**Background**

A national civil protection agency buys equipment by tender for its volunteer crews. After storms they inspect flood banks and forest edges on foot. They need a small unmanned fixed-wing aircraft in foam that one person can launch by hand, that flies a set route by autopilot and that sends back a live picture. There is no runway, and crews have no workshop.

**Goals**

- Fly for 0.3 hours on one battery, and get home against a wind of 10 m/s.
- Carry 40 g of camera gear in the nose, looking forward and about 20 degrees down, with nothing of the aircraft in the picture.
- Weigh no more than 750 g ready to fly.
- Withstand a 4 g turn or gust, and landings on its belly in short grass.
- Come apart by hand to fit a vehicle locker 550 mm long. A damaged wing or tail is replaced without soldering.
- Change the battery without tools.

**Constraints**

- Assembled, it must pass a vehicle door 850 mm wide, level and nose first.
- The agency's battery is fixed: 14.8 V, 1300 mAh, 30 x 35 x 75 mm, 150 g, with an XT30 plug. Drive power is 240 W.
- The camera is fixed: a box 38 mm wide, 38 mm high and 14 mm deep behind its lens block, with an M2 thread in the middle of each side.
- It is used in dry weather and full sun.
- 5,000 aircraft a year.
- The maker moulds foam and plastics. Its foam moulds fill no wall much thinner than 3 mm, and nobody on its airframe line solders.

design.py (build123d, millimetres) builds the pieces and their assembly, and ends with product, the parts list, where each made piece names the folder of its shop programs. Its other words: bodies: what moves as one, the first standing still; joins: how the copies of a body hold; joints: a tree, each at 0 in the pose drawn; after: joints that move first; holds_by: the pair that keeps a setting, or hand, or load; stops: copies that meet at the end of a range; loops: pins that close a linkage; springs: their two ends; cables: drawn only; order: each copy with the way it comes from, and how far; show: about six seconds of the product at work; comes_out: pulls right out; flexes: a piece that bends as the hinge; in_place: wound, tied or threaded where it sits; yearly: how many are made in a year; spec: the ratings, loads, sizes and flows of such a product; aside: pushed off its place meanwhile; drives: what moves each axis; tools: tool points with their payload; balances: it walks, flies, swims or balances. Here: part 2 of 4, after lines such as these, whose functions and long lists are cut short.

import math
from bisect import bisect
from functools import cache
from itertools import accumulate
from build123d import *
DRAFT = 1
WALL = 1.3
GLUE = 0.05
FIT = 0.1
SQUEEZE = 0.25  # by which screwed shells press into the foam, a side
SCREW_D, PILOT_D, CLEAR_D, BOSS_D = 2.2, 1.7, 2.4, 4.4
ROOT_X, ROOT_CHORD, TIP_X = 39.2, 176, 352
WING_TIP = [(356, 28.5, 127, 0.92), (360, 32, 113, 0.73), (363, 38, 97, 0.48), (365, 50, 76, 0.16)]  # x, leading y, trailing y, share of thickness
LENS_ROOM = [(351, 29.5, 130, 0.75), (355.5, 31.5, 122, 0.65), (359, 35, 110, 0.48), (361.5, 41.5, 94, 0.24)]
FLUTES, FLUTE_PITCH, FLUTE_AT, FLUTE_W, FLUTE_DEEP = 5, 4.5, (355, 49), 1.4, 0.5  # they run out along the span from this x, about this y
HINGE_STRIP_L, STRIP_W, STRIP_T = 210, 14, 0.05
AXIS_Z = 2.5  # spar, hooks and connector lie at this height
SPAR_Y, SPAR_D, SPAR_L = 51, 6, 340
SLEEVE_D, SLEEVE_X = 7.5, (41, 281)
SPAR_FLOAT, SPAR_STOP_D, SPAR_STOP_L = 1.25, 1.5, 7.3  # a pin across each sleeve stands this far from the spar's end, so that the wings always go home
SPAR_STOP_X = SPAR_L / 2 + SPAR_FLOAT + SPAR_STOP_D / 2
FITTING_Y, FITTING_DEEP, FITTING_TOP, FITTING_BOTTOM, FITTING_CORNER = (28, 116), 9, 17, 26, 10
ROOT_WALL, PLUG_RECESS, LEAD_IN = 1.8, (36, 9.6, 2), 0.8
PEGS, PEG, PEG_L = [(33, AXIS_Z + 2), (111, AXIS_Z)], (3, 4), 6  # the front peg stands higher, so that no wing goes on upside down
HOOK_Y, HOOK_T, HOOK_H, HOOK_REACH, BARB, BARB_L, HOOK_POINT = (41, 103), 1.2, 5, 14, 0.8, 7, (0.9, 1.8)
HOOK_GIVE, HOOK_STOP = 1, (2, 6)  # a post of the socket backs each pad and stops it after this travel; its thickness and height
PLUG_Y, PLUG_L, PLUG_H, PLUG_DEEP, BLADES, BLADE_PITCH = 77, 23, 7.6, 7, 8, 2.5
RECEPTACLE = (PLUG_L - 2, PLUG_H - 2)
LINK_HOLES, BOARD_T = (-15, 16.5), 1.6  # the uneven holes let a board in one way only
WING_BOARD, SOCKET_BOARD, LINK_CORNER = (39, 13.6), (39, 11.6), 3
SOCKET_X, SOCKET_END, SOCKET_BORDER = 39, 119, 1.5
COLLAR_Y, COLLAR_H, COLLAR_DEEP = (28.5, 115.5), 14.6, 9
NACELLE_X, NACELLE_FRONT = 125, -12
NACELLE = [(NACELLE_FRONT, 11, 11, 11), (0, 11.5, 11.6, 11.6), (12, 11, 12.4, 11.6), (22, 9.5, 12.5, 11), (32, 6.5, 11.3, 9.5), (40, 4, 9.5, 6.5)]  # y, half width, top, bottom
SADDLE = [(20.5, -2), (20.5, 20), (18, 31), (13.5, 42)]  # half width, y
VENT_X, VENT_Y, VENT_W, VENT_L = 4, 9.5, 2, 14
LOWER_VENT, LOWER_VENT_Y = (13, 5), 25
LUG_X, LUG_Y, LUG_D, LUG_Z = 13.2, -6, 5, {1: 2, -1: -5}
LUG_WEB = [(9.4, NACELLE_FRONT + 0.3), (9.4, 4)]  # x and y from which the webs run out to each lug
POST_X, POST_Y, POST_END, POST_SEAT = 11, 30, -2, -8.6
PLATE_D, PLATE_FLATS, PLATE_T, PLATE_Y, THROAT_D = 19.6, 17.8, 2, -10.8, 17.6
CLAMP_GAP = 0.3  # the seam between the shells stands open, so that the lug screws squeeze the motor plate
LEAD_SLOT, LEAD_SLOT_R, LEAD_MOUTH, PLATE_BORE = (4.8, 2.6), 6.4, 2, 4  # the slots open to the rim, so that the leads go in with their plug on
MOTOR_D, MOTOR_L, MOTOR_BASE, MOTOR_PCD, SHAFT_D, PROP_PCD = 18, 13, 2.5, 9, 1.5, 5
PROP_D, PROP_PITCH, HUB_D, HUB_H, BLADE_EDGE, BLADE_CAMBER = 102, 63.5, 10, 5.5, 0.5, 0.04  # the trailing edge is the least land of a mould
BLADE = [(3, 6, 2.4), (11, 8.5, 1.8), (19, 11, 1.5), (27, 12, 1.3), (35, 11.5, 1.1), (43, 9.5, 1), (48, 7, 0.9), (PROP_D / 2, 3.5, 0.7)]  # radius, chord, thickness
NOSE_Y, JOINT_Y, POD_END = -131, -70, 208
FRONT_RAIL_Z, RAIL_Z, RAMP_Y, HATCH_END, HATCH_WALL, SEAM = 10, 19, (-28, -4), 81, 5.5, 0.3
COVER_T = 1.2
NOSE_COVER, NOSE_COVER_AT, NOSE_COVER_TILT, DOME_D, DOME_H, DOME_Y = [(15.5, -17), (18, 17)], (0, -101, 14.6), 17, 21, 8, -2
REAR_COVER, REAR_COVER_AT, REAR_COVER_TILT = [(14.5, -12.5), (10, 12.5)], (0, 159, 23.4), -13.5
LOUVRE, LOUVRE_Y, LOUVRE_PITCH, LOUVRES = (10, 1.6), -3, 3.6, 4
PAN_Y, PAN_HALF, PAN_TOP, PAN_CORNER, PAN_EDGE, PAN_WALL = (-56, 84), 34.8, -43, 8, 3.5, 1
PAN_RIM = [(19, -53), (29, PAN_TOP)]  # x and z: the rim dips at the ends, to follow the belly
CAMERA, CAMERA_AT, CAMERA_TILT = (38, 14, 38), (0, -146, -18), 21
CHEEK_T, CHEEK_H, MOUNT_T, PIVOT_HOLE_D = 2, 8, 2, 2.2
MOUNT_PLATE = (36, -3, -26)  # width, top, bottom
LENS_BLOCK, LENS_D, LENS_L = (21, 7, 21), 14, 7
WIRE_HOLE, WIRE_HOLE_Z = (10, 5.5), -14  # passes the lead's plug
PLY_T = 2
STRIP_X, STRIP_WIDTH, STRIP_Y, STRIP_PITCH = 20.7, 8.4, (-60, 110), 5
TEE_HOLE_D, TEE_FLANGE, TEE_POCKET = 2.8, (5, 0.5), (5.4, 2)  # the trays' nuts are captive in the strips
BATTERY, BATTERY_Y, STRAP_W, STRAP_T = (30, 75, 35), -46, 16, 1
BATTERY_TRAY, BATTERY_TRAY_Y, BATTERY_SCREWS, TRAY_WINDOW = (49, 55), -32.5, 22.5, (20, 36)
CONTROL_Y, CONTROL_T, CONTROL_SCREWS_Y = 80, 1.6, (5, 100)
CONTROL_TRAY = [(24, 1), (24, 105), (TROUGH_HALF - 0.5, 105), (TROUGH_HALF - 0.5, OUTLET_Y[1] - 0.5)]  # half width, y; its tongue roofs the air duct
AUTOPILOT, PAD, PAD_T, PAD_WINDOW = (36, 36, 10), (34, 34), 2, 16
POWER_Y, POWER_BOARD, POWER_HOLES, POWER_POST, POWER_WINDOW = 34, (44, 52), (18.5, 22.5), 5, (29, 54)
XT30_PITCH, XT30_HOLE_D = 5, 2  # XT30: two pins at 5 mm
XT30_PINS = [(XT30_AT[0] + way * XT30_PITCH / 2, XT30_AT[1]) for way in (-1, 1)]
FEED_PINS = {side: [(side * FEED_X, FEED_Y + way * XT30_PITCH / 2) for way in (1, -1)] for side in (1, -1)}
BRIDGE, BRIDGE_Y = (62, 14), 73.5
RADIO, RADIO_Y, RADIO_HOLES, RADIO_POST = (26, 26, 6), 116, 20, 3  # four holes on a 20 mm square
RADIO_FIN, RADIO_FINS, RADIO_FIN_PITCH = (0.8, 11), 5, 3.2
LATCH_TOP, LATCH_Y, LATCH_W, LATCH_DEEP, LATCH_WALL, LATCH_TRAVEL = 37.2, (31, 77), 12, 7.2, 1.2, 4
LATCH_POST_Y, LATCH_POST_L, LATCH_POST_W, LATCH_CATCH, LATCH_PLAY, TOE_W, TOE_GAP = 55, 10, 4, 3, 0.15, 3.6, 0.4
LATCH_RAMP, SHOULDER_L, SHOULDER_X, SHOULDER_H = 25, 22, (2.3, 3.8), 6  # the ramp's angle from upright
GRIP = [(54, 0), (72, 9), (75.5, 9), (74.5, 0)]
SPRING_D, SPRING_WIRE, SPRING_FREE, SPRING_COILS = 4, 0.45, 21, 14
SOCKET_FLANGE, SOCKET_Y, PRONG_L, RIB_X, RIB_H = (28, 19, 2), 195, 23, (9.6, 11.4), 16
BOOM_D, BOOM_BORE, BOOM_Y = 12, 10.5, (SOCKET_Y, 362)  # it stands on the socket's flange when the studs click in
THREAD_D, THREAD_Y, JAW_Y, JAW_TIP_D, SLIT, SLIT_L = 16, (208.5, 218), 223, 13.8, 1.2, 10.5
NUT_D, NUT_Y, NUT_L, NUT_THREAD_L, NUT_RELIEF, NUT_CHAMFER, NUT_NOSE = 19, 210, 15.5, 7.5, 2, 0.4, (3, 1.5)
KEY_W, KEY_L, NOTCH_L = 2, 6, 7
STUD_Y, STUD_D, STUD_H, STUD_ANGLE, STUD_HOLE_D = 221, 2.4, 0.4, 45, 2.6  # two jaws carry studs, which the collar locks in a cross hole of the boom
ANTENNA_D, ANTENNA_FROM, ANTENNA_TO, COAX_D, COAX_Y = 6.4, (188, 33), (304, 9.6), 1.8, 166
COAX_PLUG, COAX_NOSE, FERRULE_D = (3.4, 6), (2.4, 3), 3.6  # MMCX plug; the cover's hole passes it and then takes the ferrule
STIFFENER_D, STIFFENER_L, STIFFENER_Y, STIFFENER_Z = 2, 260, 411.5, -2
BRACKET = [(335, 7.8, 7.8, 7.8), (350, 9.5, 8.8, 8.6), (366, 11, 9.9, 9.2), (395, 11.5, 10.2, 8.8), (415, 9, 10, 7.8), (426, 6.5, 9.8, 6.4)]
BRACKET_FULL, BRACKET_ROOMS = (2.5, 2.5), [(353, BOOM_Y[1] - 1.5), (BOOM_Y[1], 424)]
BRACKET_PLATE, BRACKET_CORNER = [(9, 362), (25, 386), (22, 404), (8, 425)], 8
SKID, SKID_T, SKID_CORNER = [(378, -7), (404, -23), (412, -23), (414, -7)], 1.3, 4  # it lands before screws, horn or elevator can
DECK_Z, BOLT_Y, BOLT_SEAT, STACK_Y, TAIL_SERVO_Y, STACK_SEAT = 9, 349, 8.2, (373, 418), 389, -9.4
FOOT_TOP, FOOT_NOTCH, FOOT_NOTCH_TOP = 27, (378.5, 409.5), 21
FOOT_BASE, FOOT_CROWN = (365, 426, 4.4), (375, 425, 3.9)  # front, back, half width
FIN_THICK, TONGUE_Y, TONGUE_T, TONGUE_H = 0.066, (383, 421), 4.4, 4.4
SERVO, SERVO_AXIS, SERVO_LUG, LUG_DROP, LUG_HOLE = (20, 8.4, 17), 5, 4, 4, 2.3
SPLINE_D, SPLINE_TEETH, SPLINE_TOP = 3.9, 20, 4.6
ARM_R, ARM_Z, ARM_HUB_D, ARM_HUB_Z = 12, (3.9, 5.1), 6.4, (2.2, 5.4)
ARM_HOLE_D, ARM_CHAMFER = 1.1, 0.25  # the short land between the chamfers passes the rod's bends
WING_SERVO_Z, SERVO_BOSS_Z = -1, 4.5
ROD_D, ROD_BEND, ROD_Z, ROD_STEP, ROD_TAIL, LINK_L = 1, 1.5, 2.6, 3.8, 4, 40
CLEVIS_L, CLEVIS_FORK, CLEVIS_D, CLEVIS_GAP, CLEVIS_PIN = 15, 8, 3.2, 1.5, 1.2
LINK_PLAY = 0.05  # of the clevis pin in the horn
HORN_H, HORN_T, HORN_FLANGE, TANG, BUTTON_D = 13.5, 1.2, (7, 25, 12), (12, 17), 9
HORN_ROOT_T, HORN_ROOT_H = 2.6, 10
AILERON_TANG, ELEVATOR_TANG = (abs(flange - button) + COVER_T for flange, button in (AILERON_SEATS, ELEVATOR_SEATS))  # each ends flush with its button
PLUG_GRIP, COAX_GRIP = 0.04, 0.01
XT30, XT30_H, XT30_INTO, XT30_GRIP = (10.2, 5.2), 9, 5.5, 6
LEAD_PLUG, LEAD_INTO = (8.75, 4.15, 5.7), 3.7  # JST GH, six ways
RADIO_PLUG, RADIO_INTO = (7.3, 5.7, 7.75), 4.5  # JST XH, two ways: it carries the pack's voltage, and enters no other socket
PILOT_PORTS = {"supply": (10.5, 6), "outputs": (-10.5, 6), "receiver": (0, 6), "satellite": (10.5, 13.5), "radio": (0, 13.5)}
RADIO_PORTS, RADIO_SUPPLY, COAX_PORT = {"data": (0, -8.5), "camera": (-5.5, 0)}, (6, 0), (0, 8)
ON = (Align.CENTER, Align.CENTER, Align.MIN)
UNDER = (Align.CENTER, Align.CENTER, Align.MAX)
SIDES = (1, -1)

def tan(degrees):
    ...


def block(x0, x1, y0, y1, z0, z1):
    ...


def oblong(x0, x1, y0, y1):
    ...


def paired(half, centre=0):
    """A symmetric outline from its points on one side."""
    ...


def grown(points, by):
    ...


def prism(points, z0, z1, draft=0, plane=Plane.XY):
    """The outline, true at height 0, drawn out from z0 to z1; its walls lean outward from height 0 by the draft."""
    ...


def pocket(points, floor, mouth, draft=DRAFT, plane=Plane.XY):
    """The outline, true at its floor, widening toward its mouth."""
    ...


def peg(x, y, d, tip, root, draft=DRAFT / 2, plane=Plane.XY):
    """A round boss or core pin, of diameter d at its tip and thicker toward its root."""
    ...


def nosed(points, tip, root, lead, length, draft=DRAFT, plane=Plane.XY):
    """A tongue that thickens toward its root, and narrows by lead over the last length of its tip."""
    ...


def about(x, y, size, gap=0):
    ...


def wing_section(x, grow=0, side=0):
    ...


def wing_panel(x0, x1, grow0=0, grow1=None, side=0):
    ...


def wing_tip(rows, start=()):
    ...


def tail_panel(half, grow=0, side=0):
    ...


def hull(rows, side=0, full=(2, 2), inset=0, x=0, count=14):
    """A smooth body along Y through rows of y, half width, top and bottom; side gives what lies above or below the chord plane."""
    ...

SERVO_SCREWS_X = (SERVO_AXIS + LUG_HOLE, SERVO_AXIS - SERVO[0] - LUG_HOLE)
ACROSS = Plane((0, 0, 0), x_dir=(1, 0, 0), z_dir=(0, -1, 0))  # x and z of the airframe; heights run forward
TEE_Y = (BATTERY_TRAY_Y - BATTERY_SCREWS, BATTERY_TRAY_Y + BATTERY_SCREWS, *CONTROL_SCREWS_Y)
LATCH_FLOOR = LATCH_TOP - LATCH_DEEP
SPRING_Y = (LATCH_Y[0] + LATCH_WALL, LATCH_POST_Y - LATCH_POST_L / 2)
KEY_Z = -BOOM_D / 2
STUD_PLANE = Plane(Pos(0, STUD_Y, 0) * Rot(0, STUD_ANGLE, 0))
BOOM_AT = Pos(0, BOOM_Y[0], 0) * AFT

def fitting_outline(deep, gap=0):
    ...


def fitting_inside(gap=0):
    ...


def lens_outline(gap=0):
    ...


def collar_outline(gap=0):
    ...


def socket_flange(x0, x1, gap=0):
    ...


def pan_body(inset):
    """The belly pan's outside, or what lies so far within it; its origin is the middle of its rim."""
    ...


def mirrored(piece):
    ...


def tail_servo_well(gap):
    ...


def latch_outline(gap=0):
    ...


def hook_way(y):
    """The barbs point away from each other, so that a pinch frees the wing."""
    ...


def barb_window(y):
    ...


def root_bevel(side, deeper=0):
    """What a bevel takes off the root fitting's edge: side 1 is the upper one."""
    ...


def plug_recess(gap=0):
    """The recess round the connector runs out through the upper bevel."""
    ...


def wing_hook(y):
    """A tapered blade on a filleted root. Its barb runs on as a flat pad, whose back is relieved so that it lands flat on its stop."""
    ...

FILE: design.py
def root_mouths():
    """The recess round the connector, and the lead-in of the spar's hole."""
    return [pocket(plug_recess(), ROOT_X + PLUG_RECESS[2], ROOT_X - 1, plane=Plane.YZ),
            peg(SPAR_Y, AXIS_Z, SPAR_D + 2 * FIT, ROOT_X + LEAD_IN, ROOT_X - 1, 45, Plane.YZ)]


@cache
def make_root_fitting_left():
    inner, floor = ROOT_X + ROOT_WALL, ROOT_X + PLUG_RECESS[2]
    with BuildPart() as fitting:
        add(wing_panel(ROOT_X - 1, ROOT_X + 29, 0.6, 0.4))
        add(prism(fitting_outline(FITTING_BOTTOM), -20, 20), mode=Mode.INTERSECT)
        add(block(ROOT_X, 80, 0, 140, 0, 20) - prism(fitting_outline(FITTING_TOP), -1, 21), mode=Mode.SUBTRACT)
        # Hollow, between end walls that stop short of the foam
        room = [(inner, FITTING_Y[0] + WALL + 0.3), (ROOT_X + FITTING_DEEP, FITTING_Y[0] + WALL + 0.2), (ROOT_X + FITTING_DEEP, 0), (80, 0), (80, 140),
                (ROOT_X + FITTING_DEEP, 140), (ROOT_X + FITTING_DEEP, FITTING_Y[1] - WALL - 0.2), (inner, FITTING_Y[1] - WALL - 0.3)]
        add(fitting_inside() & prism(room, -20, 20), mode=Mode.SUBTRACT)
        add([root_bevel(side) for side in SIDES], mode=Mode.SUBTRACT)
        # Seat of the spar sleeve, back of the recess, and bosses for the connector board
        add(peg(SPAR_Y, AXIS_Z, SLEEVE_D + 2.4, inner + 6, inner, DRAFT, Plane.YZ))
        add(peg(SPAR_Y, AXIS_Z, SLEEVE_D + GLUE, inner, inner + 7, DRAFT, Plane.YZ), mode=Mode.SUBTRACT)
        add(pocket(plug_recess(WALL), floor + WALL, inner - 0.5, plane=Plane.YZ) & wing_panel(ROOT_X, ROOT_X + 9, -0.9))
        for y in LINK_HOLES:
            add(peg(PLUG_Y + y, AXIS_Z, BOSS_D, ROOT_X + PLUG_DEEP, floor, plane=Plane.YZ))
            add(peg(PLUG_Y + y, AXIS_Z, PILOT_D, floor, ROOT_X + PLUG_DEEP, plane=Plane.YZ), mode=Mode.SUBTRACT)
        add(root_mouths(), mode=Mode.SUBTRACT)
        with BuildSketch(Plane.YZ.offset(ROOT_X)):
            with Locations((SPAR_Y, AXIS_Z)):
                Circle(SPAR_D / 2 + FIT)
        extrude(amount=ROOT_WALL, mode=Mode.SUBTRACT)
        with BuildSketch(Plane.YZ.offset(floor)):
            with Locations((PLUG_Y, AXIS_Z)):
                Rectangle(PLUG_L + 2 * FIT, PLUG_H + 2 * FIT)
        extrude(amount=WALL, mode=Mode.SUBTRACT)
        # Pointed locating pegs, and snap hooks with a window under each barb; their pads stand in the bay, where a pinch frees them
        add([nosed(about(y, z, PEG, -GLUE), ROOT_X - PEG_L, ROOT_X, 1, 2.5, DRAFT / 2, Plane.YZ) for y, z in PEGS])
        for y in HOOK_Y:
            add(wing_hook(y))
            add(barb_window(y), mode=Mode.SUBTRACT)
    return fitting.part


def make_root_fitting_right():
    return mirrored(make_root_fitting_left())


def socket_holes():
    """The holes for the pegs and the slots for the hooks."""
    slot = (HOOK_T + HOOK_GIVE - FIT, HOOK_H + 4 * FIT)
    return [*(about(y, z, PEG, FIT) for y, z in PEGS), *(about(y - hook_way(y) * (HOOK_GIVE - FIT) / 2, AXIS_Z, slot) for y in HOOK_Y)]


def hook_stop(y):
    """A wall across the collar behind a hook, which runs on into the bay as a post behind the pad."""
    (thick, high), inner, catch = HOOK_STOP, SOCKET_X - ROOT_WALL, ROOT_X - HOOK_REACH
    face, tip = y - hook_way(y) * (HOOK_T / 2 + HOOK_GIVE), catch - BARB_L
    plan = [(inner + 0.5, -0.11), (catch, 0), (tip, 0.3), (tip, thick - 0.3), (inner + 0.5, thick)]
    flank = [(COLLAR_H / 2 - 0.8, inner + 0.5), (COLLAR_H / 2 - 0.8, inner - COLLAR_DEEP + 0.5), (high / 2 + 0.2, catch - 2), (high / 2, tip)]
    return prism([(x, face - hook_way(y) * v) for x, v in plan], -10, 15) & prism([(x, z) for z, x in paired(flank, AXIS_Z)], -y - 10, 10 - y, plane=ACROSS)


def socket_mouths():
    """Lead-ins for pegs, hooks and spar."""
    return [*(pocket(hole, SOCKET_X - LEAD_IN, SOCKET_X + 0.5, 45, Plane.YZ) for hole in socket_holes()),
            peg(SPAR_Y, AXIS_Z, SPAR_D + 2 * FIT, SOCKET_X - LEAD_IN, SOCKET_X + 0.5, 45, Plane.YZ)]


@cache
def make_wing_socket_left():
    inner, catch = SOCKET_X - ROOT_WALL, ROOT_X - HOOK_REACH + FIT
    face = Plane.YZ.offset(inner)
    with BuildPart() as socket:
        add(socket_flange(inner, SOCKET_X))
        # A collar lines the window in the foam and carries seats, bosses and catches
        add(prism(collar_outline(), -COLLAR_DEEP, 0, -DRAFT / 2, face))
        add(prism(collar_outline(-WALL), -COLLAR_DEEP, 0, DRAFT / 2, face), mode=Mode.SUBTRACT)
        add(peg(SPAR_Y, AXIS_Z, SPAR_D + 2.8, inner - 6, inner, plane=Plane.YZ))
        add(peg(SPAR_Y, AXIS_Z, SPAR_D + 2 * FIT, SOCKET_X, inner - 7, plane=Plane.YZ), mode=Mode.SUBTRACT)
        add(peg(SPAR_Y, AXIS_Z, SPAR_D, inner - 5.3, inner - 6.2, 45, Plane.YZ), mode=Mode.SUBTRACT)
        for y in LINK_HOLES:
            add(peg(PLUG_Y + y, AXIS_Z, BOSS_D, SOCKET_X - PLUG_DEEP, inner, plane=Plane.YZ))
            add(peg(PLUG_Y + y, AXIS_Z, PILOT_D, SOCKET_X - 1.2, SOCKET_X - PLUG_DEEP, plane=Plane.YZ), mode=Mode.SUBTRACT)
        for y in HOOK_Y:
            near, far = (y + hook_way(y) * (HOOK_T / 2 + v) for v in (FIT, FIT + ROOT_WALL))
            add(pocket(oblong(*sorted((near, far)), AXIS_Z - COLLAR_H / 2 + 0.8, AXIS_Z + COLLAR_H / 2 - 0.8), catch, inner, DRAFT / 2, Plane.YZ))
            add(hook_stop(y))
        with BuildSketch(face):
            for hole in socket_holes():
                Polygon(*hole, align=None)
            with Locations((PLUG_Y, AXIS_Z)):
                Rectangle(RECEPTACLE[0] + 4 * FIT, RECEPTACLE[1] + 4 * FIT)
        extrude(amount=ROOT_WALL, mode=Mode.SUBTRACT)
        add(socket_mouths(), mode=Mode.SUBTRACT)
    return socket.part


def make_wing_socket_right():
    return mirrored(make_wing_socket_left())


@cache
def make_tip_lens_left():
    tip, (x, middle) = wing_tip(WING_TIP, [wing_section(TIP_X)]), FLUTE_AT
    flutes = [pocket(about(middle + (k - (FLUTES - 1) / 2) * FLUTE_PITCH, 0, (FLUTE_W, 30)), x, x + 15, plane=Plane.YZ) for k in range(FLUTES)]
    with BuildPart() as lens:
        add(tip)
        add(prism(lens_outline(), -15, 15), mode=Mode.INTERSECT)
        add([flute - tip.moved(Pos(-FLUTE_DEEP, 0, 0)) for flute in flutes], mode=Mode.SUBTRACT)
        add(wing_tip(LENS_ROOM) & prism(lens_outline(-1.2), -15, 15), mode=Mode.SUBTRACT)
    return lens.part


def make_tip_lens_right():
    return mirrored(make_tip_lens_left())


def nacelle_room(inset=WALL):
    return hull(NACELLE, 0, inset=inset, x=NACELLE_X, count=10) & block(0, 200, PLATE_Y + PLATE_T + 2, 36, -20, 20)


def lug_web(side, way):
    """A screw lug with the webs that blend it into the cone, fore and aft."""
    centre, ends = Vector(LUG_X, LUG_Y), [Vector(*end) for end in LUG_WEB]
    wires = []
    for z, more in ((LUG_Z[side], 0), (0, abs(LUG_Z[side]) * tan(1.5 * DRAFT))):
        r, (fore, aft) = LUG_D / 2 + more, (end + Vector(0, turn * more) for end, turn in zip(ends, (-1, 1)))
        touch = [centre + (end - centre).normalized().rotate(Axis.Z, turn * math.degrees(math.acos(r / (end - centre).length))) * r for end, turn in ((fore, 1), (aft, -1))]
        fore, start, crown, stop, aft = (Vector(NACELLE_X + way * p.X, p.Y, z) for p in (fore, touch[0], centre + Vector(r, 0), touch[1], aft))
        wires.append(Wire([Edge.make_line(fore, start), Edge.make_three_point_arc(start, crown, stop), Edge.make_line(stop, aft), Edge.make_line(aft, fore)]))
    return Solid.make_loft(wires, ruled=True)


def nacelle_shell(side):
    """Half a cone on a saddle that follows the wing: side 1 is the upper shell."""
    span = (NACELLE_X - 25, NACELLE_X + 25)
    with BuildPart() as shell:
        add(wing_panel(*span, WALL - SQUEEZE, side=side) & prism(paired(SADDLE, NACELLE_X), -20, 20))
        add(hull(NACELLE, side, x=NACELLE_X, count=10))
        add([lug_web(side, way) for way in SIDES])
        add(wing_panel(span[0] - 1, span[1] + 1, -SQUEEZE), mode=Mode.SUBTRACT)
        add(nacelle_room(), mode=Mode.SUBTRACT)
        # Throat, and the groove in which the lug screws pinch the motor plate by its flats
        with BuildSketch(ACROSS.offset(-NACELLE_FRONT)):
            with Locations((NACELLE_X, 0)):
                Circle(THROAT_D / 2)
        extrude(amount=-8, mode=Mode.SUBTRACT)
        with BuildSketch(ACROSS.offset(GLUE - PLATE_Y)):
            with Locations((NACELLE_X, 0)):
                Circle(PLATE_D / 2 + GLUE)
                Rectangle(PLATE_D + 1, PLATE_FLATS - PLUG_GRIP, mode=Mode.INTERSECT)
        extrude(amount=-PLATE_T - 2 * GLUE, mode=Mode.SUBTRACT)
    return shell.part


def nacelle_posts():
    return [(NACELLE_X + way * POST_X, POST_Y) for way in SIDES]


def nacelle_lugs():
    return [(NACELLE_X + way * LUG_X, LUG_Y) for way in SIDES]


@cache
def make_nacelle_top_left():
    with BuildPart() as shell:
        add(nacelle_shell(1))
        split(bisect_by=Plane.XY.offset(CLAMP_GAP))
        for x, y in nacelle_posts():
            add(peg(x, y, BOSS_D - 0.3, POST_END, 12) & wing_panel(x - 5, x + 5, WALL / 2))
            add(peg(x, y, PILOT_D, POST_END + 9, POST_END), mode=Mode.SUBTRACT)
        with BuildSketch():
            with Locations(*nacelle_lugs()):
                Circle(CLEAR_D / 2)
        extrude(amount=LUG_Z[1], mode=Mode.SUBTRACT)
        with BuildSketch(Plane.XY.offset(9)):
            with Locations(*((NACELLE_X + way * VENT_X, VENT_Y) for way in SIDES)):
                SlotOverall(VENT_L, VENT_W, rotation=90)
        extrude(amount=5, mode=Mode.SUBTRACT)
    return shell.part


@cache
def make_nacelle_bottom_left():
    with BuildPart() as shell:
        add(nacelle_shell(-1))
        for x, y in nacelle_posts():
            add([peg(x, y, BOSS_D, POST_END, -6.5), peg(x, y, BOSS_D + 0.6, POST_SEAT, -6.5, DRAFT)])
            add(peg(x, y, CLEAR_D, POST_END, POST_SEAT - 3), mode=Mode.SUBTRACT)
        add([peg(x, y, PILOT_D, LUG_Z[-1], 0) for x, y in nacelle_lugs()], mode=Mode.SUBTRACT)
        # Air from the motor leaves over the speed controller
        with BuildSketch(Plane.XY.offset(-6)):
            with Locations((NACELLE_X, LOWER_VENT_Y)):
                SlotOverall(*LOWER_VENT, rotation=90)
        extrude(amount=-7, mode=Mode.SUBTRACT)
    return shell.part


def make_nacelle_top_right():
    return mirrored(make_nacelle_top_left())


def make_nacelle_bottom_right():
    return mirrored(make_nacelle_bottom_left())


def make_motor_plate():
    with BuildPart() as plate:
        with BuildSketch():
            Circle(PLATE_D / 2)
            Rectangle(PLATE_FLATS, PLATE_D + 1, mode=Mode.INTERSECT)
            Circle(PLATE_BORE / 2, mode=Mode.SUBTRACT)
            with PolarLocations(MOTOR_PCD / 2, 4, 45):  # motor face: four M2 on a 9 mm circle
                Circle(1.1, mode=Mode.SUBTRACT)
            with PolarLocations(LEAD_SLOT_R, 2):
                SlotOverall(*LEAD_SLOT, rotation=90, mode=Mode.SUBTRACT)
                Rectangle(PLATE_D / 2, LEAD_MOUTH, align=(Align.MIN, Align.CENTER), mode=Mode.SUBTRACT)
        extrude(amount=-PLATE_T)
    return plate.part


def blade_plane(radius, hand):
    """The plane of a blade section: X runs along the chord toward the leading edge, Y toward the cambered face."""
    angle = min(math.degrees(math.atan(PROP_PITCH / (2 * math.pi * radius))), 24)
    chordwise = Vector(0, hand * math.cos(math.radians(angle)), math.sin(math.radians(angle)))
    return Plane((radius, 0, HUB_H / 2), x_dir=chordwise, z_dir=(hand, 0, 0))


def blade_section(radius, chord, thick, hand):
    """A cambered NACA four-digit section with a round nose and a thin trailing edge."""
    def at(u, way):
        s = u * u
        half = 5 * (thick - BLADE_EDGE / 3) * (0.2969 * u - 0.126 * s - 0.3516 * s ** 2 + 0.2843 * s ** 3 - 0.1036 * s ** 4) + BLADE_EDGE / 2 * s
        return blade_plane(radius, hand).from_local_coords(((0.5 - s) * chord, 4 * BLADE_CAMBER * chord * s * (1 - s) + way * half))

    faces = [Edge.make_spline([at(k / 10, way) for k in range(11)], parameters=list(range(11))) for way in SIDES]
    return Wire([*faces, Edge.make_line(at(1, 1), at(1, -1))])


def propeller(hand):
    with BuildPart() as prop:
        with PolarLocations(0, 2):
            add(Solid.make_loft([blade_section(*row, hand) for row in BLADE]))
        add(peg(0, 0, HUB_D, HUB_H, 0, DRAFT))
        with BuildSketch():  # T-mount seat: 1.5 mm shaft, two M2 at 5 mm, square to the blades' pull
            Circle(SHAFT_D / 2 + 0.02)
            with PolarLocations(PROP_PCD / 2, 2, 90):
                Circle(1.1)
        extrude(amount=HUB_H, mode=Mode.SUBTRACT)
    return prop.part


def make_propeller_left():
    return propeller(1)


def make_propeller_right():
    return propeller(-1)


# Injection mouldings of the tail

def bracket_room(inset=WALL):
    inside = hull(BRACKET, 0, BRACKET_FULL, inset, count=10)
    return [inside & prism(oblong(-20, 20, *ends), -12, DECK_Z - inset, -DRAFT) for ends in BRACKET_ROOMS]


def bracket_shell(side):
    """Half the boom's seat, and a plate that follows the tailplane: side 1 is the upper shell."""
    with BuildPart() as shell:
        with BuildSketch():
            plate = Polygon(*paired(BRACKET_PLATE), align=None)
            fillet([v for v in plate.vertices() if abs(v.X) > BOOM_D], BRACKET_CORNER)
        extrude(amount=20, both=True)
        add(tail_panel(30, WALL - SQUEEZE, side), mode=Mode.INTERSECT)
        add(hull(BRACKET, side, BRACKET_FULL, count=10))
        add(prism(oblong(-40, 40, BRACKET[0][0] + 0.05, BRACKET[-1][0] - 0.05), -12, DECK_Z, -DRAFT), mode=Mode.INTERSECT)
        add(tail_panel(31, -SQUEEZE), mode=Mode.SUBTRACT)
        add(bracket_room(), mode=Mode.SUBTRACT)
        with BuildSketch(ACROSS.offset(-BRACKET[0][0])):
            Circle(BOOM_D / 2)
        extrude(amount=BRACKET[0][0] - BOOM_Y[1] - 0.5, mode=Mode.SUBTRACT)
        add(peg(0, BOLT_Y, 5, side * BOLT_SEAT, side * 12, DRAFT), mode=Mode.SUBTRACT)
        with Locations((0, BOLT_Y, 0)):
            Cylinder(1.1, 30, mode=Mode.SUBTRACT)
    return shell.part


def make_tail_bracket_top():
    with BuildPart() as shell:
        add(bracket_shell(1))
        for y in STACK_Y:
            add(peg(0, y, BOSS_D + 0.4, POST_END, DECK_Z - 0.5))
            add(peg(0, y, CLEAR_D, DECK_Z, POST_END), mode=Mode.SUBTRACT)
        for x in SERVO_SCREWS_X:
            add(peg(0, TAIL_SERVO_Y - x, BOSS_D, SERVO_BOSS_Z, DECK_Z - 0.5))
            add(peg(0, TAIL_SERVO_Y - x, PILOT_D, SERVO_BOSS_Z, DECK_Z), mode=Mode.SUBTRACT)
        add(pocket(tail_servo_well(FIT), DECK_Z, 4, DRAFT / 2), mode=Mode.SUBTRACT)
    return shell.part


def tail_skid():
    sole = min(z for _, z in SKID)
    with BuildPart() as skid:
        with BuildSketch(Plane.YZ):
            outline = Polygon(*SKID, align=None)
            fillet(outline.vertices().group_by(Axis.Y)[0], SKID_CORNER)
        extrude(amount=SKID_T, both=True)
        add(pocket(oblong(-SKID_T / 2, SKID_T / 2, BRACKET[0][0], BRACKET[-1][0]), sole - 0.5, 0, 0.7 * DRAFT), mode=Mode.INTERSECT)
        add(bracket_room(WALL / 2), mode=Mode.SUBTRACT)
    return skid.part


def make_tail_bracket_bottom():
    with BuildPart() as shell:
        add(bracket_shell(-1))
        add(tail_skid())
        for y in STACK_Y:
            add([peg(0, y, BOSS_D + 0.4, POST_END, -7), peg(0, y, BOSS_D + 0.8, STACK_SEAT, -6.5, DRAFT)])
            add(peg(0, y, CLEAR_D, POST_END, STACK_SEAT), mode=Mode.SUBTRACT)
    return shell.part


def foot_notch():
    y0, y1 = FOOT_NOTCH
    return prism([(y0, DECK_Z - 1), (y0 + 0.8, FOOT_NOTCH_TOP), (y1 - 0.8, FOOT_NOTCH_TOP), (y1, DECK_Z - 1)], -10, 10, plane=Plane.YZ)


def make_fin_foot():
    with BuildPart() as foot:
        for z, (front, back, half) in ((DECK_Z, FOOT_BASE), (FOOT_TOP, FOOT_CROWN)):
            with BuildSketch(Plane.XY.offset(z)):
                Polygon(*paired([(0.8, front), (half - 1.2, front + 3), (half, front + 9), (half, back - 10), (half - 1.2, back)]), align=None)
        loft(ruled=True)
        add(foot_notch(), mode=Mode.SUBTRACT)
        add(pocket(oblong(-TONGUE_T / 2 - GLUE, TONGUE_T / 2 + GLUE, TONGUE_Y[0] - FIT, TONGUE_Y[1] + FIT), FOOT_TOP - TONGUE_H, FOOT_TOP + 1), mode=Mode.SUBTRACT)
        # Pilot holes, and cores that keep the legs thin
        add([peg(0, y, PILOT_D, DECK_Z + deep, DECK_Z) for y, deep in zip(STACK_Y, (11, 8))], mode=Mode.SUBTRACT)
        add(pocket(oblong(-1.6, 1.6, STACK_Y[1] + 2.4, FOOT_BASE[1] - 2), DECK_Z + 8, DECK_Z - 1), mode=Mode.SUBTRACT)
        add(pocket(oblong(-1.2, 1.2, FOOT_NOTCH[0] - 1, TONGUE_Y[0] + 1), FOOT_TOP - TONGUE_H, FOOT_TOP + 1), mode=Mode.SUBTRACT)
        add(pocket(oblong(-1.8, 1.8, FOOT_NOTCH[1] + 1.6, STACK_Y[1] - 2.4), DECK_Z + 1.6, FOOT_TOP), mode=Mode.SUBTRACT)
        add(pocket(oblong(-1.8, 1.8, STACK_Y[1] - 3, TONGUE_Y[1] - 0.2), DECK_Z + 9.5, FOOT_TOP), mode=Mode.SUBTRACT)
    return foot.part


def make_horn(tang=AILERON_TANG):
    x0, x1, width = HORN_FLANGE
    flank = [(HORN_T / 2, -tang - 1), (HORN_T / 2, 0.5), (HORN_ROOT_T / 2, 0.5), (HORN_T / 2, HORN_ROOT_H), (HORN_T / 2, 2 * HORN_H)]
    with BuildPart() as horn:
        with BuildSketch(Plane.XZ):
            Polygon((x0 + 1, 0), (TANG[0], 0), (TANG[0], -tang), (TANG[1], -tang), (TANG[1], 0), (x1 - 1, 0),
                    (x1 - 1, 1), (1.2, HORN_H + 1.6), (-1.6, HORN_H - 1.2), (x0 + 1, 1), align=None)
            with Locations((0, HORN_H)):
                Circle(2.2)
                Circle((CLEVIS_PIN + LINK_PLAY) / 2, mode=Mode.SUBTRACT)
        extrude(amount=HORN_ROOT_T, both=True)
        # The blade thickens toward the flange, which spreads the rod's force over the foam
        add(prism(paired(flank), -5, x1, plane=Plane.YZ), mode=Mode.INTERSECT)
        add(prism(oblong(x0, x1, 0, WALL), -width / 2, width / 2, -0.7 * DRAFT, Plane.XZ))
    return horn.part


def make_elevator_horn():
    return make_horn(ELEVATOR_TANG)


def make_horn_button():
    with BuildPart() as button:
        with BuildSketch():
            Circle(BUTTON_D / 2)
            Rectangle(TANG[1] - TANG[0] + FIT, HORN_T + FIT, mode=Mode.SUBTRACT)
        extrude(amount=COVER_T)
        chamfer(button.faces().sort_by(Axis.Z)[-1].outer_wire().edges(), 0.4)
    return button.part


# Injection mouldings of the pod

def stud_grooves():
    """Two grooves from the flange to the studs, left by the blade that forms their catches."""
    across = Plane(STUD_PLANE.origin, x_dir=STUD_PLANE.x_dir, z_dir=(0, -1, 0))
    return pocket(about(0, 0, (STUD_D + 3 * FIT, BOOM_D + 0.55)), 0, STUD_Y - SOCKET_Y + SOCKET_FLANGE[2] + 1, DRAFT / 2, across)

def make_boom_socket(blank_d=THREAD_D):
    width, height, thick = SOCKET_FLANGE
    y0, r, thread, (start, end) = SOCKET_Y, BOOM_D / 2, THREAD_D / 2, THREAD_Y
    with BuildPart() as socket:
        with BuildSketch():  # barrel, M16 x 1 thread turned from a drafted blank, and the jaws as the collar shuts them on the boom
            Polygon((r + 0.02, y0), (thread + 0.35, y0), (thread + 0.18, start), (blank_d / 2, start), (thread, end), (NUT_CORE_D / 2, end), (JAW_TIP_D / 2, JAW_Y),
                    (r + 0.2, JAW_Y), (r - 0.01, JAW_Y - 0.5), (r - 0.04, JAW_Y - 3), (r + 0.23, end - 1), align=None)
        revolve(axis=Axis.Y)
        for a, b in ((SLIT / 2, THREAD_D), (THREAD_D, SLIT / 2)):
            add(pocket(oblong(-a, a, -b, b), SLIT_L - JAW_Y, -JAW_Y - 1, plane=ACROSS), mode=Mode.SUBTRACT)
        # Flange, key and the ribbed prongs that carry the tail's moment into the foam
        with BuildSketch(ACROSS.offset(-y0)):
            RectangleRounded(width, height, 1.5)
            Circle(BOOM_BORE / 2 - 0.4, mode=Mode.SUBTRACT)  # passes the elevator servo's plug
        extrude(amount=thick)
        add(stud_grooves(), mode=Mode.SUBTRACT)
        add([peg(0, 0, STUD_D - 2 * (STUD_H + 0.2) * tan(30), way * (r - STUD_H), way * (r + 0.35), 30, STUD_PLANE) for way in SIDES])
        add(pocket(oblong(1.5 * FIT - KEY_W / 2, KEY_W / 2 - 1.5 * FIT, KEY_Z - 0.3, KEY_Z + 0.9), -KEY_L - y0, -y0, plane=ACROSS))
        for side in SIDES:
            for (x0, x1), half in (((7, width / 2 - 0.3), 1), (RIB_X, RIB_H / 2)):
                add(pocket(oblong(*sorted((side * x0, side * x1)), -half, half), thick + PRONG_L - y0, thick - y0, DRAFT / 2, ACROSS))
    return socket.part


NUT_CORE_D = THREAD_D - 1
JAW_SLOPE = (NUT_CORE_D - JAW_TIP_D) / 2 / (JAW_Y - THREAD_Y[1])
NUT_CONE = [(NUT_CORE_D / 2 - JAW_SLOPE * (NUT_Y + z - THREAD_Y[1]), z) for z in (NUT_THREAD_L + NUT_RELIEF, NUT_L)]


def make_boom_collar():
    r, thread = NUT_D / 2, THREAD_D / 2
    with BuildPart() as collar:
        with BuildSketch(Plane.XZ):  # M16 x 1, a relief, and the cone that shuts the jaws
            Polygon((thread, 0), (r - NUT_CHAMFER, 0), (r, NUT_CHAMFER), (r, NUT_L - NUT_NOSE[0]), (r - NUT_NOSE[1], NUT_L), *NUT_CONE[::-1],
                    (thread + FIT, NUT_CONE[0][1]), (thread + FIT, NUT_THREAD_L), (thread, NUT_THREAD_L), align=None)
        revolve(axis=Axis.Z)
    return collar.part


def make_nose_cover():
    with BuildPart() as cover:
        with BuildSketch():
            outline = Polygon(*paired(NOSE_COVER), align=None)
            fillet(outline.vertices(), 1)
        extrude(amount=COVER_T)
        for inset, mode in ((0, Mode.ADD), (COVER_T, Mode.SUBTRACT)):
            with BuildSketch(Plane.XZ.offset(-DOME_Y)):
                with BuildLine():
                    rim, top = (DOME_D / 2 - inset, COVER_T - inset), (0, COVER_T + DOME_H - inset)
                    RadiusArc(top, rim, DOME_D / 2 + 2 - inset)
                    Polyline(rim, (0, rim[1]), top)
                make_face()
            revolve(axis=Axis((0, DOME_Y, 0), (0, 0, 1)), mode=mode)
    return cover.part


COAX_AT = (COAX_Y - REAR_COVER_AT[1]) / math.cos(math.radians(REAR_COVER_TILT))


def make_rear_cover():
    with BuildPart() as cover:
        with BuildSketch():
            outline = Polygon(*paired(REAR_COVER), align=None)
            fillet(outline.vertices(), 1)
            with Locations((0, LOUVRE_Y)), GridLocations(LOUVRE_PITCH, 0, LOUVRES, 1):
                SlotOverall(*LOUVRE, rotation=90, mode=Mode.SUBTRACT)
        extrude(amount=COVER_T)
        with Locations((0, COAX_AT, 0)):
            Cylinder(FERRULE_D / 2 + COVER_T, 3, align=ON)
            Cylinder(FERRULE_D / 2 + GLUE, 3, align=ON, mode=Mode.SUBTRACT)
    return cover.part


def make_camera_mount():
    half, (width, top, bottom), (_, y, z) = CAMERA[0] / 2, MOUNT_PLATE, CAMERA_AT
    with BuildPart() as mount:
        with BuildSketch(Plane.YZ.offset(half - 1)):
            Polygon((y, z - CHEEK_H / 2 + 0.5), (NOSE_Y - MOUNT_T, z - CHEEK_H / 2), (NOSE_Y - MOUNT_T, z + CHEEK_H / 2), (y, z + CHEEK_H / 2 - 0.5), align=None)
            with Locations((y, z)):
                Circle(CHEEK_H / 2 - 0.5)
                Circle(PIVOT_HOLE_D / 2, mode=Mode.SUBTRACT)
        extrude(amount=CHEEK_T + 2)
        add(pocket(oblong(half + 0.08, half + CHEEK_T - 0.04, bottom, top), CHEEK_H / 2 - y, -NOSE_Y, 0.6 * DRAFT, ACROSS), mode=Mode.INTERSECT)
        mirror(about=Plane.YZ)
        with BuildSketch(ACROSS.offset(-NOSE_Y)):
            Polygon(*paired([(width / 2, bottom), (half + CHEEK_T + 0.3, z - CHEEK_H / 2 - 1),
                             (half + CHEEK_T + 0.3, z + CHEEK_H / 2 + 1), (width / 2, top)]), align=None)
            with Locations((0, WIRE_HOLE_Z)):
                RectangleRounded(*WIRE_HOLE, 1, mode=Mode.SUBTRACT)
        extrude(amount=MOUNT_T)
    return mount.part


def make_belly_pan():
    with BuildPart() as pan:
        add(pan_body(0))
        add(pan_body(PAN_WALL), mode=Mode.SUBTRACT)
        add(pan_dip(), mode=Mode.SUBTRACT)
    return pan.part


def pan_dip():
    (low, z), (high, _) = PAN_RIM
    return prism(paired([(low, z - PAN_TOP), (high, 0), (high, 1)]), -100, 100, plane=ACROSS)


def control_screws():
    return [(side * STRIP_X, y) for side in SIDES for y in CONTROL_SCREWS_Y]


def power_posts():
    return [(side * POWER_HOLES[0], way * POWER_HOLES[1]) for side in SIDES for way in SIDES]


def radio_posts():
    return [(side * RADIO_HOLES / 2, way * RADIO_HOLES / 2) for side in SIDES for way in SIDES]


def make_controller_tray():
    """Power board, autopilot and radio lie one behind the other, so that every socket is open from above."""
    with BuildPart() as tray:
        with BuildSketch():
            outline = Polygon(*paired(CONTROL_TRAY), align=None)
            fillet(outline.vertices(), 2)
            with Locations(*control_screws()):
                Circle(CLEAR_D / 2, mode=Mode.SUBTRACT)
            with Locations((0, POWER_Y)):
                RectangleRounded(*POWER_WINDOW, 3, mode=Mode.SUBTRACT)
            with Locations((0, CONTROL_Y)):
                RectangleRounded(PAD_WINDOW, PAD_WINDOW, 3, mode=Mode.SUBTRACT)
            with Locations((0, RADIO_Y)):
                RectangleRounded((RADIO_FINS - 1) * RADIO_FIN_PITCH + RADIO_FIN[0] + 1, RADIO[1] + 2, 1, mode=Mode.SUBTRACT)
        extrude(amount=CONTROL_T)
        for posts, middle, high in ((power_posts(), POWER_Y, POWER_POST), (radio_posts(), RADIO_Y, RADIO_POST)):
            for x, y in posts:
                add(peg(x, middle + y, BOSS_D, CONTROL_T + high, CONTROL_T, DRAFT))
                add(peg(x, middle + y, PILOT_D, 0, CONTROL_T + high), mode=Mode.SUBTRACT)
    return tray.part


def make_latch_guide():
    floor = LATCH_FLOOR + LATCH_WALL
    with BuildPart() as guide:
        add(pocket(latch_outline(), LATCH_FLOOR, LATCH_TOP))
        add(pocket(latch_outline(-LATCH_WALL), floor, LATCH_TOP + 1), mode=Mode.SUBTRACT)
        # Slot for the hook, whose ends stop it, and two ribs that guide the spring
        with Locations((0, LATCH_POST_Y - LATCH_TRAVEL / 2, LATCH_FLOOR)):
            Box(LATCH_POST_W + 4 * FIT, LATCH_POST_L + LATCH_TRAVEL, LATCH_WALL, align=ON, mode=Mode.SUBTRACT)
        with Locations(*((side * (SPRING_D / 2 + 0.9), SPRING_Y[0] - 0.3, floor) for side in SIDES)):
            Box(LATCH_WALL, 12.5, 2.8, align=(Align.CENTER, Align.MIN, Align.MIN))
    return guide.part


def make_latch_knob():
    width, lid = LATCH_W - 2 * LATCH_WALL - 4 * FIT, LATCH_TOP - LATCH_WALL
    front, back, floor = SPRING_Y[0] + LATCH_TRAVEL + 0.3, LATCH_Y[1] - LATCH_WALL - 0.3, LATCH_FLOOR + LATCH_WALL + LATCH_PLAY
    with BuildPart() as knob:
        add(block(-width / 2, width / 2, front, back, lid, LATCH_TOP))
        # Runners, the spring's seat and the boss for the hook
        for side in SIDES:
            add(pocket(oblong(*sorted((side * (width / 2 - 1.2), side * (width / 2 - 0.1))), SPRING_Y[1], back - 0.5), floor, lid))
        add(pocket(oblong(0.5 - width / 2, width / 2 - 0.5, SPRING_Y[1], SPRING_Y[1] + 1.2), floor, lid))
        add(peg(0, LATCH_POST_Y, BOSS_D, floor, lid))
        add(peg(0, LATCH_POST_Y, PILOT_D, lid + 0.4, floor), mode=Mode.SUBTRACT)
        grip = prism([(y, LATCH_TOP + z) for y, z in GRIP[:2] + [(GRIP[3][0] - 0.3, GRIP[2][1]), GRIP[3]]], -2, 2, plane=Plane.YZ)
        add(grip & pocket(oblong(-0.7, 0.7, 0, 100), LATCH_TOP + GRIP[1][1] + 1, LATCH_TOP, 2 * DRAFT))
    return knob.part


HOOK_TOP = RAIL_Z - PLY_T - TOE_GAP
RAMP_RUN, TOE_LAND = LATCH_CATCH + 0.4, 0.6
HOOK_BOTTOM, HOOK_SEAT, HOOK_TIP = HOOK_TOP - TOE_LAND - RAMP_RUN / tan(LATCH_RAMP), LATCH_FLOOR - 0.6, BRIDGE_Y - BRIDGE[1] / 2 + LATCH_CATCH


def hook_core():
    return pocket(oblong(-2.4, 2.4, LATCH_POST_Y - LATCH_POST_L / 2 + 1.4, LATCH_POST_Y + LATCH_POST_L / 2 - 1.4), HOOK_SEAT, HOOK_BOTTOM - 1)


def hook_lead_in():
    foot = HOOK_TIP - RAMP_RUN
    return prism([(foot, HOOK_BOTTOM - 1), (HOOK_TIP + 1, HOOK_BOTTOM - 1), (HOOK_TIP, HOOK_TOP - TOE_LAND), (foot, HOOK_BOTTOM)], -2.1, 2.1, plane=Plane.YZ)


def hook_shoulders():
    """Two rails that bear under the guide, over the toe and beyond it."""
    y0, top = LATCH_POST_Y - LATCH_POST_L / 2, LATCH_FLOOR - LATCH_PLAY
    return [pocket(oblong(*sorted(side * x for x in SHOULDER_X), y0 + LATCH_POST_L - 1, y0 + SHOULDER_L), top, top - SHOULDER_H, DRAFT / 2) for side in SIDES]


def make_latch_hook():
    y0, y1 = LATCH_POST_Y - LATCH_POST_L / 2, LATCH_POST_Y + LATCH_POST_L / 2
    with BuildPart() as hook:
        add(pocket(oblong(-SHOULDER_X[1] - FIT, SHOULDER_X[1] + FIT, y0, y1), LATCH_FLOOR - LATCH_PLAY, HOOK_BOTTOM))
        add(hook_shoulders())
        add(block(-LATCH_POST_W / 2, LATCH_POST_W / 2, y0, y1, LATCH_FLOOR - LATCH_PLAY, LATCH_FLOOR + LATCH_WALL + LATCH_PLAY))
        add(pocket(oblong(-TOE_W / 2, TOE_W / 2, y1, HOOK_TIP), HOOK_TOP, HOOK_BOTTOM))
        add([hook_core(), hook_lead_in()], mode=Mode.SUBTRACT)
        with Locations((0, LATCH_POST_Y, LATCH_FLOOR)):
            Cylinder(CLEAR_D / 2, 6, mode=Mode.SUBTRACT)
    return hook.part


# Cut, bent and coiled pieces, and boards

def strip_holes(nuts=False):
    """The pilot holes, for the tapping screws of further gear, or the holes of the trays' nuts."""
    return [y - sum(STRIP_Y) / 2 for y in range(STRIP_Y[0] + STRIP_PITCH, STRIP_Y[1], STRIP_PITCH) if (y in TEE_Y) == nuts]


def make_bay_strip():
    with BuildPart() as strip:
        with BuildSketch():
            RectangleRounded(STRIP_WIDTH, STRIP_Y[1] - STRIP_Y[0], 2)
            with Locations(*((0, y) for y in strip_holes())):
                Circle(PILOT_D / 2, mode=Mode.SUBTRACT)
            with Locations(*((0, y) for y in strip_holes(nuts=True))):
                Circle(TEE_HOLE_D / 2, mode=Mode.SUBTRACT)
        extrude(amount=PLY_T)
    return strip.part


def battery_screws():
    return [(side * STRIP_X, way * BATTERY_SCREWS) for side in SIDES for way in SIDES]


STRAP_SLOT = (2, STRAP_W + 2)
STRAP_X = (BATTERY[0] + STRAP_T) / 2


def make_battery_tray():
    with BuildPart() as tray:
        with BuildSketch():
            RectangleRounded(*BATTERY_TRAY, 3)
            with Locations(*battery_screws()):
                Circle(CLEAR_D / 2, mode=Mode.SUBTRACT)
            with Locations(*((side * STRAP_X, 0) for side in SIDES)):
                RectangleRounded(*STRAP_SLOT, 0.5, mode=Mode.SUBTRACT)
            RectangleRounded(*TRAY_WINDOW, 3, mode=Mode.SUBTRACT)
        extrude(amount=PLY_T)
    return tray.part


def make_latch_bridge():
    with BuildPart() as bridge:
        with BuildSketch():
            RectangleRounded(*BRIDGE, 1)
        extrude(amount=PLY_T)
    return bridge.part


def make_damping_pad():
    with BuildPart() as pad:
        with BuildSketch():
            RectangleRounded(*PAD, 3)
            RectangleRounded(PAD_WINDOW, PAD_WINDOW, 3, mode=Mode.SUBTRACT)
        extrude(amount=PAD_T)
    return pad.part


def make_hinge_strip():
    with BuildPart() as strip:
        with BuildSketch():
            RectangleRounded(HINGE_STRIP_L, STRIP_W, 1)
        extrude(amount=STRIP_T)
    return strip.part


ROD_L = LINK_L - CLEVIS_FORK - 1


def make_pushrod():
    with BuildPart() as rod:
        with BuildLine(Plane.XZ) as path:
            FilletPolyline((ROD_L, 0), (0, 0), (0, ROD_STEP), (-ROD_TAIL, ROD_STEP), radius=ROD_BEND)
        with BuildSketch(Plane.YZ.offset(ROD_L)):
            Circle(ROD_D / 2)
        sweep(path=path.line)
    return rod.part


def make_latch_spring():
    with BuildPart() as spring:
        with BuildSketch():
            Circle(SPRING_D / 2)
            Circle(SPRING_D / 2 - SPRING_WIRE, mode=Mode.SUBTRACT)
        extrude(amount=SPRING_Y[1] - SPRING_Y[0])
    return spring.part


def make_power_board():
    with BuildPart() as board:
        with BuildSketch():
            RectangleRounded(*POWER_BOARD, 2)
            with Locations(*power_posts()):
                Circle(CLEAR_D / 2, mode=Mode.SUBTRACT)
            with Locations(*XT30_PINS, *FEED_PINS[1], *FEED_PINS[-1]):
                Circle(XT30_HOLE_D / 2, mode=Mode.SUBTRACT)
        extrude(amount=BOARD_T)
    return board.part


def link_board(size):
    with BuildPart() as board:
        with BuildSketch():
            RectangleRounded(*size, LINK_CORNER)
            with Locations(*((x, 0) for x in LINK_HOLES)):
                Circle(CLEAR_D / 2, mode=Mode.SUBTRACT)
        extrude(amount=BOARD_T)
    return board.part


def make_wing_board():
    return link_board(WING_BOARD)


def make_socket_board():
    return link_board(SOCKET_BOARD)


# Bought parts

def tube(outer, inner, length):
    with BuildPart() as part:
        Cylinder(outer / 2, length, align=ON)
        if inner:
            Cylinder(inner / 2, length, align=ON, mode=Mode.SUBTRACT)
    return part.part


def case(size, corner=1):
    with BuildPart() as part:
        Box(*size, align=ON)
        fillet(part.edges().filter_by(Axis.Z), corner)
    return part.part


def make_spar():
    with BuildPart() as spar:
        add(tube(SPAR_D, SPAR_D - 2, SPAR_L))
        chamfer(spar.edges().filter_by(GeomType.CIRCLE).group_by(SortBy.RADIUS)[-1], 0.6)
    return spar.part


def make_spar_sleeve():
    with BuildPart() as sleeve:
        add(tube(SLEEVE_D, SPAR_D + FIT, SLEEVE_X[1] - SLEEVE_X[0]))
        rims = sleeve.edges().filter_by(GeomType.CIRCLE).group_by(SortBy.RADIUS)
        chamfer([rims[0].sort_by(Axis.Z)[0], rims[-1].sort_by(Axis.Z)[-1]], 0.3)
        with Locations((0, 0, SPAR_STOP_X - SLEEVE_X[0])):  # the stop's hole lies fore and aft, where the sleeve is least bent
            Cylinder(SPAR_STOP_D / 2 + GLUE, 2 * SLEEVE_D, rotation=(0, 90, 0), mode=Mode.SUBTRACT)
    return sleeve.part


def make_tail_stiffener():
    return tube(STIFFENER_D, 0, STIFFENER_L)


def make_boom():
    with BuildPart() as boom:
        add(tube(BOOM_D, BOOM_BORE, BOOM_Y[1] - BOOM_Y[0]))
        chamfer(boom.edges().filter_by(GeomType.CIRCLE).group_by(SortBy.RADIUS)[-1].sort_by(Axis.Z)[0], 0.4)
        with Locations(BOOM_AT.inverse() * Location(STUD_PLANE)):
            Cylinder(STUD_HOLE_D / 2, 2 * BOOM_D, mode=Mode.SUBTRACT)
        with Locations((KEY_Z, 0, 0)):
            Box(3, KEY_W - FIT, NOTCH_L, align=ON, mode=Mode.SUBTRACT)
        with Locations((0, 0, BOLT_Y - BOOM_Y[0])):
            Cylinder(1.05, 2 * BOOM_D, rotation=(0, 90, 0), mode=Mode.SUBTRACT)
    return boom.part


def make_motor_stator():
    with BuildPart() as stator:
        with BuildSketch():
            Circle(4)
            with PolarLocations(0, 2, 45, 180):
                SlotOverall(MOTOR_PCD + 4, 4)
        extrude(amount=MOTOR_BASE)
        Cylinder(3, MOTOR_L - 3, align=ON)
        with BuildSketch(Plane.XY.offset(MOTOR_BASE + 1.5)):
            Circle(4)
            with PolarLocations(5.2, 9):
                RectangleRounded(3.6, 2.6, 0.6)
        extrude(amount=6)
        Cylinder(SHAFT_D / 2 + 0.02, MOTOR_L, align=ON, mode=Mode.SUBTRACT)
        with PolarLocations(MOTOR_PCD / 2, 4, 45):
            Cylinder(1, MOTOR_BASE, align=ON, mode=Mode.SUBTRACT)
    return stator.part


def make_motor_bell():
    with BuildPart() as bell:
        with Locations((0, 0, MOTOR_BASE + 0.5)):
            Cylinder(MOTOR_D / 2, MOTOR_L - MOTOR_BASE - 0.5, align=ON)
        chamfer(bell.edges().sort_by(Axis.Z)[-1], 1.2)
        Cylinder(7.4, MOTOR_L - 2.9, align=ON, mode=Mode.SUBTRACT)
        with PolarLocations(6.1, 6, 30):
            Cylinder(1.3, MOTOR_L, align=ON, mode=Mode.SUBTRACT)
        with PolarLocations(PROP_PCD / 2, 2, 90):
            Cylinder(1, MOTOR_L, align=ON, mode=Mode.SUBTRACT)
        Cylinder(SHAFT_D / 2, MOTOR_L + HUB_H - 1, align=ON)
    return bell.part


def make_servo_case():
    length, width, height = SERVO
    with BuildPart() as servo:
        with Locations((SERVO_AXIS - length / 2, 0, 0)):
            Box(*SERVO, align=UNDER)
        with BuildSketch(Plane.XY.offset(-LUG_DROP)):
            with Locations((SERVO_AXIS - length / 2, 0)):
                Rectangle(length + 2 * SERVO_LUG, width)
            with Locations(*((x, 0) for x in SERVO_SCREWS_X)):
                Circle(CLEAR_D / 2, mode=Mode.SUBTRACT)
        extrude(amount=1)
        Cylinder(4, 1.8, align=ON)
        with Locations((0, 0, -4)):
            Cylinder(SPLINE_D / 2 + 0.03, 6, align=ON, mode=Mode.SUBTRACT)
    return servo.part


def spline_outline():
    return [(r * math.cos(a), r * math.sin(a)) for k in range(2 * SPLINE_TEETH) for r, a in [(SPLINE_D / 2 - 0.25 * (k % 2), k * math.pi / SPLINE_TEETH)]]


def make_servo_output():
    with BuildPart() as output:
        with Locations((0, 0, -3.9)):
            Cylinder(SPLINE_D / 2, 3.9 + ARM_HUB_Z[0], align=ON)
        add(prism(spline_outline(), ARM_HUB_Z[0], SPLINE_TOP))
        Cylinder(0.8, SPLINE_TOP, align=ON, mode=Mode.SUBTRACT)
    return output.part


def make_servo_arm():
    holes = [(ARM_R - 2.5 * k, 0) for k in range(3)]
    with BuildPart() as arm:
        with BuildSketch(Plane.XY.offset(ARM_Z[0])):
            Polygon((0, -2.6), (ARM_R, -1.7), (ARM_R, 1.7), (0, 2.6), align=None)
            with Locations((ARM_R, 0)):
                Circle(1.7)
            with Locations(*holes):
                Circle(ARM_HOLE_D / 2, mode=Mode.SUBTRACT)
        extrude(amount=ARM_Z[1] - ARM_Z[0])
        chamfer([rim for rim in arm.edges().filter_by(GeomType.CIRCLE) if rim.radius < ARM_HOLE_D], ARM_CHAMFER)
        with Locations((0, 0, ARM_HUB_Z[0])):
            Cylinder(ARM_HUB_D / 2, ARM_HUB_Z[1] - ARM_HUB_Z[0], align=ON)
        add(prism(spline_outline(), 0, SPLINE_TOP), mode=Mode.SUBTRACT)
        Cylinder(0.9, 10, align=ON, mode=Mode.SUBTRACT)
    return arm.part


def make_clevis():
    with BuildPart() as clevis:
        with BuildSketch():
            with Locations((CLEVIS_FORK / 2, 0)):
                SlotCenterToCenter(CLEVIS_FORK, CLEVIS_D)
        extrude(amount=CLEVIS_D / 2, both=True)
        with BuildSketch(Plane.YZ.offset(CLEVIS_FORK)):
            Circle(CLEVIS_D / 2 - 0.1)
        extrude(amount=CLEVIS_L - CLEVIS_FORK)
        Box(2 * CLEVIS_FORK - 1, CLEVIS_D, CLEVIS_GAP, mode=Mode.SUBTRACT)
        Cylinder(CLEVIS_PIN / 2, CLEVIS_GAP)
        with BuildSketch(Plane.YZ.offset(CLEVIS_FORK)):  # the rod slides in this bore to set the neutral, and is then glued
            Circle(ROD_D / 2 + 0.02)
        extrude(amount=CLEVIS_L, mode=Mode.SUBTRACT)
    return clevis.part


def make_wing_plug():
    """The shroud with eight blades; it stands on its board."""
    with BuildPart() as plug:
        Box(PLUG_L, PLUG_H, PLUG_DEEP, align=ON)
        with Locations((0, 0, 1.5)):
            Box(PLUG_L - 1.8, PLUG_H - 1.8, PLUG_DEEP, align=ON, mode=Mode.SUBTRACT)
        with GridLocations(BLADE_PITCH, 0, BLADES, 1):
            Box(0.6, 3.6, PLUG_DEEP - 1, align=ON)
    return plug.part


def make_wing_receptacle():
    reach = 2 * PLUG_DEEP + ROOT_X - SOCKET_X - 1.8
    with BuildPart() as receptacle:
        Box(*RECEPTACLE, reach, align=ON)
        chamfer(receptacle.faces().sort_by(Axis.Z)[-1].edges(), 0.4)
        with Locations((0, 0, reach)), GridLocations(BLADE_PITCH, 0, BLADES, 1):
            Box(0.6, 3.8, PLUG_DEEP - 2, align=UNDER, mode=Mode.SUBTRACT)
    return receptacle.part


def power_key(size, gap=0):
    """The nose of an XT30 or one of its kin; one end is pointed, so that it goes in one way only."""
    a, b, cut = size[0] / 2 - 0.7, size[1] / 2 - 0.7, 1.2
    return [(p.X, p.Y) for p in grown([(-a, -b), (a - cut, -b), (a, cut - b), (a, b - cut), (a - cut, b), (-a, b)], gap)]


def power_socket(size):
    with BuildPart() as socket:
        Box(*size, XT30_H, align=ON)
        with Locations((0, 0, XT30_H)):
            add(prism(power_key(size, -PLUG_GRIP / 2), -XT30_INTO, 0), mode=Mode.SUBTRACT)
    return socket.part


def power_plug(size):
    with BuildPart() as plug:
        Box(*size, XT30_GRIP, align=ON)
        add(prism(power_key(size), -XT30_INTO, 0))
    return plug.part


def keyed(size, gap=0):
    """A plug's outline; two corners are cut, so that it goes in one way only."""
    a, b, cut = size[0] / 2, size[1] / 2, 0.7
    return [(p.X, p.Y) for p in grown(paired([(a, -b), (a, b - cut), (a - cut, b)]), gap)]


def keyed_plug(size):
    with BuildPart() as plug:
        add(prism(keyed(size), 0, size[2]))
    return plug.part


def port(plug, top, into):
    return prism(keyed(plug, -PLUG_GRIP / 2), top - into, top)


def keyed_socket(size, plug, into):
    with BuildPart() as socket:
        Box(*size, align=ON)
        add(port(plug, size[2], into), mode=Mode.SUBTRACT)
    return socket.part


def make_autopilot():
    with BuildPart() as pilot:
        add(case(AUTOPILOT, 3))
        with Locations(*PILOT_PORTS.values()):
            add(port(LEAD_PLUG, AUTOPILOT[2], LEAD_INTO), mode=Mode.SUBTRACT)
    return pilot.part


def make_video_radio():
    """Its sockets are on top, and its heat sink hangs below."""
    with BuildPart() as radio:
        add(case(RADIO))
        with GridLocations(RADIO_FIN_PITCH, 0, RADIO_FINS, 1):
            Box(RADIO_FIN[0], RADIO[1], RADIO_FIN[1], align=UNDER)
        with Locations(*radio_posts()):
            Cylinder(CLEAR_D / 2, RADIO[2], align=ON, mode=Mode.SUBTRACT)
        with Locations(*RADIO_PORTS.values()):
            add(port(LEAD_PLUG, RADIO[2], LEAD_INTO), mode=Mode.SUBTRACT)
        with Locations(RADIO_SUPPLY):
            add(port(RADIO_PLUG, RADIO[2], RADIO_INTO), mode=Mode.SUBTRACT)
        with Locations((*COAX_PORT, RADIO[2])):
            Cylinder((COAX_NOSE[0] - COAX_GRIP) / 2, COAX_NOSE[1] + 0.2, align=UNDER, mode=Mode.SUBTRACT)
    return radio.part


def make_antenna_plug():
    with BuildPart() as plug:
        Cylinder(COAX_PLUG[0] / 2, COAX_PLUG[1], align=ON)
        Cylinder(COAX_NOSE[0] / 2, COAX_NOSE[1], align=UNDER)
    return plug.part


def make_battery():
    with BuildPart() as battery:
        Box(*BATTERY, align=ON)
        fillet(battery.edges().filter_by(Axis.Y), 2)
    return battery.part


def make_battery_strap():
    height = BATTERY[2] + PLY_T
    with BuildPart() as strap:
        with BuildSketch(Plane.XZ):
            with Locations((0, height / 2)):
                RectangleRounded(BATTERY[0] + 2 * STRAP_T, height + 2 * STRAP_T, 0.5 + STRAP_T)
                RectangleRounded(BATTERY[0], height, 0.5, mode=Mode.SUBTRACT)
        extrude(amount=STRAP_W / 2, both=True)
    return strap.part


def make_camera():
    with BuildPart() as camera:
        Box(*CAMERA)
        fillet(camera.edges().filter_by(Axis.Y), 1)
        with Locations((0, -(CAMERA[1] + LENS_BLOCK[1]) / 2, 0)):
            Box(*LENS_BLOCK)
        with BuildSketch(ACROSS.offset(CAMERA[1] / 2 + LENS_BLOCK[1])):
            Circle(LENS_D / 2)
        extrude(amount=LENS_L)
        with BuildSketch(ACROSS.offset(CAMERA[1] / 2 + LENS_BLOCK[1] + LENS_L)):
            Circle(LENS_D / 2 - 1.5)
        extrude(amount=-1, taper=45, mode=Mode.SUBTRACT)
        with Locations(*((side * CAMERA[0] / 2, 0, 0) for side in SIDES)):
            Cylinder(1, 10, rotation=(0, 90, 0), mode=Mode.SUBTRACT)
    return camera.part
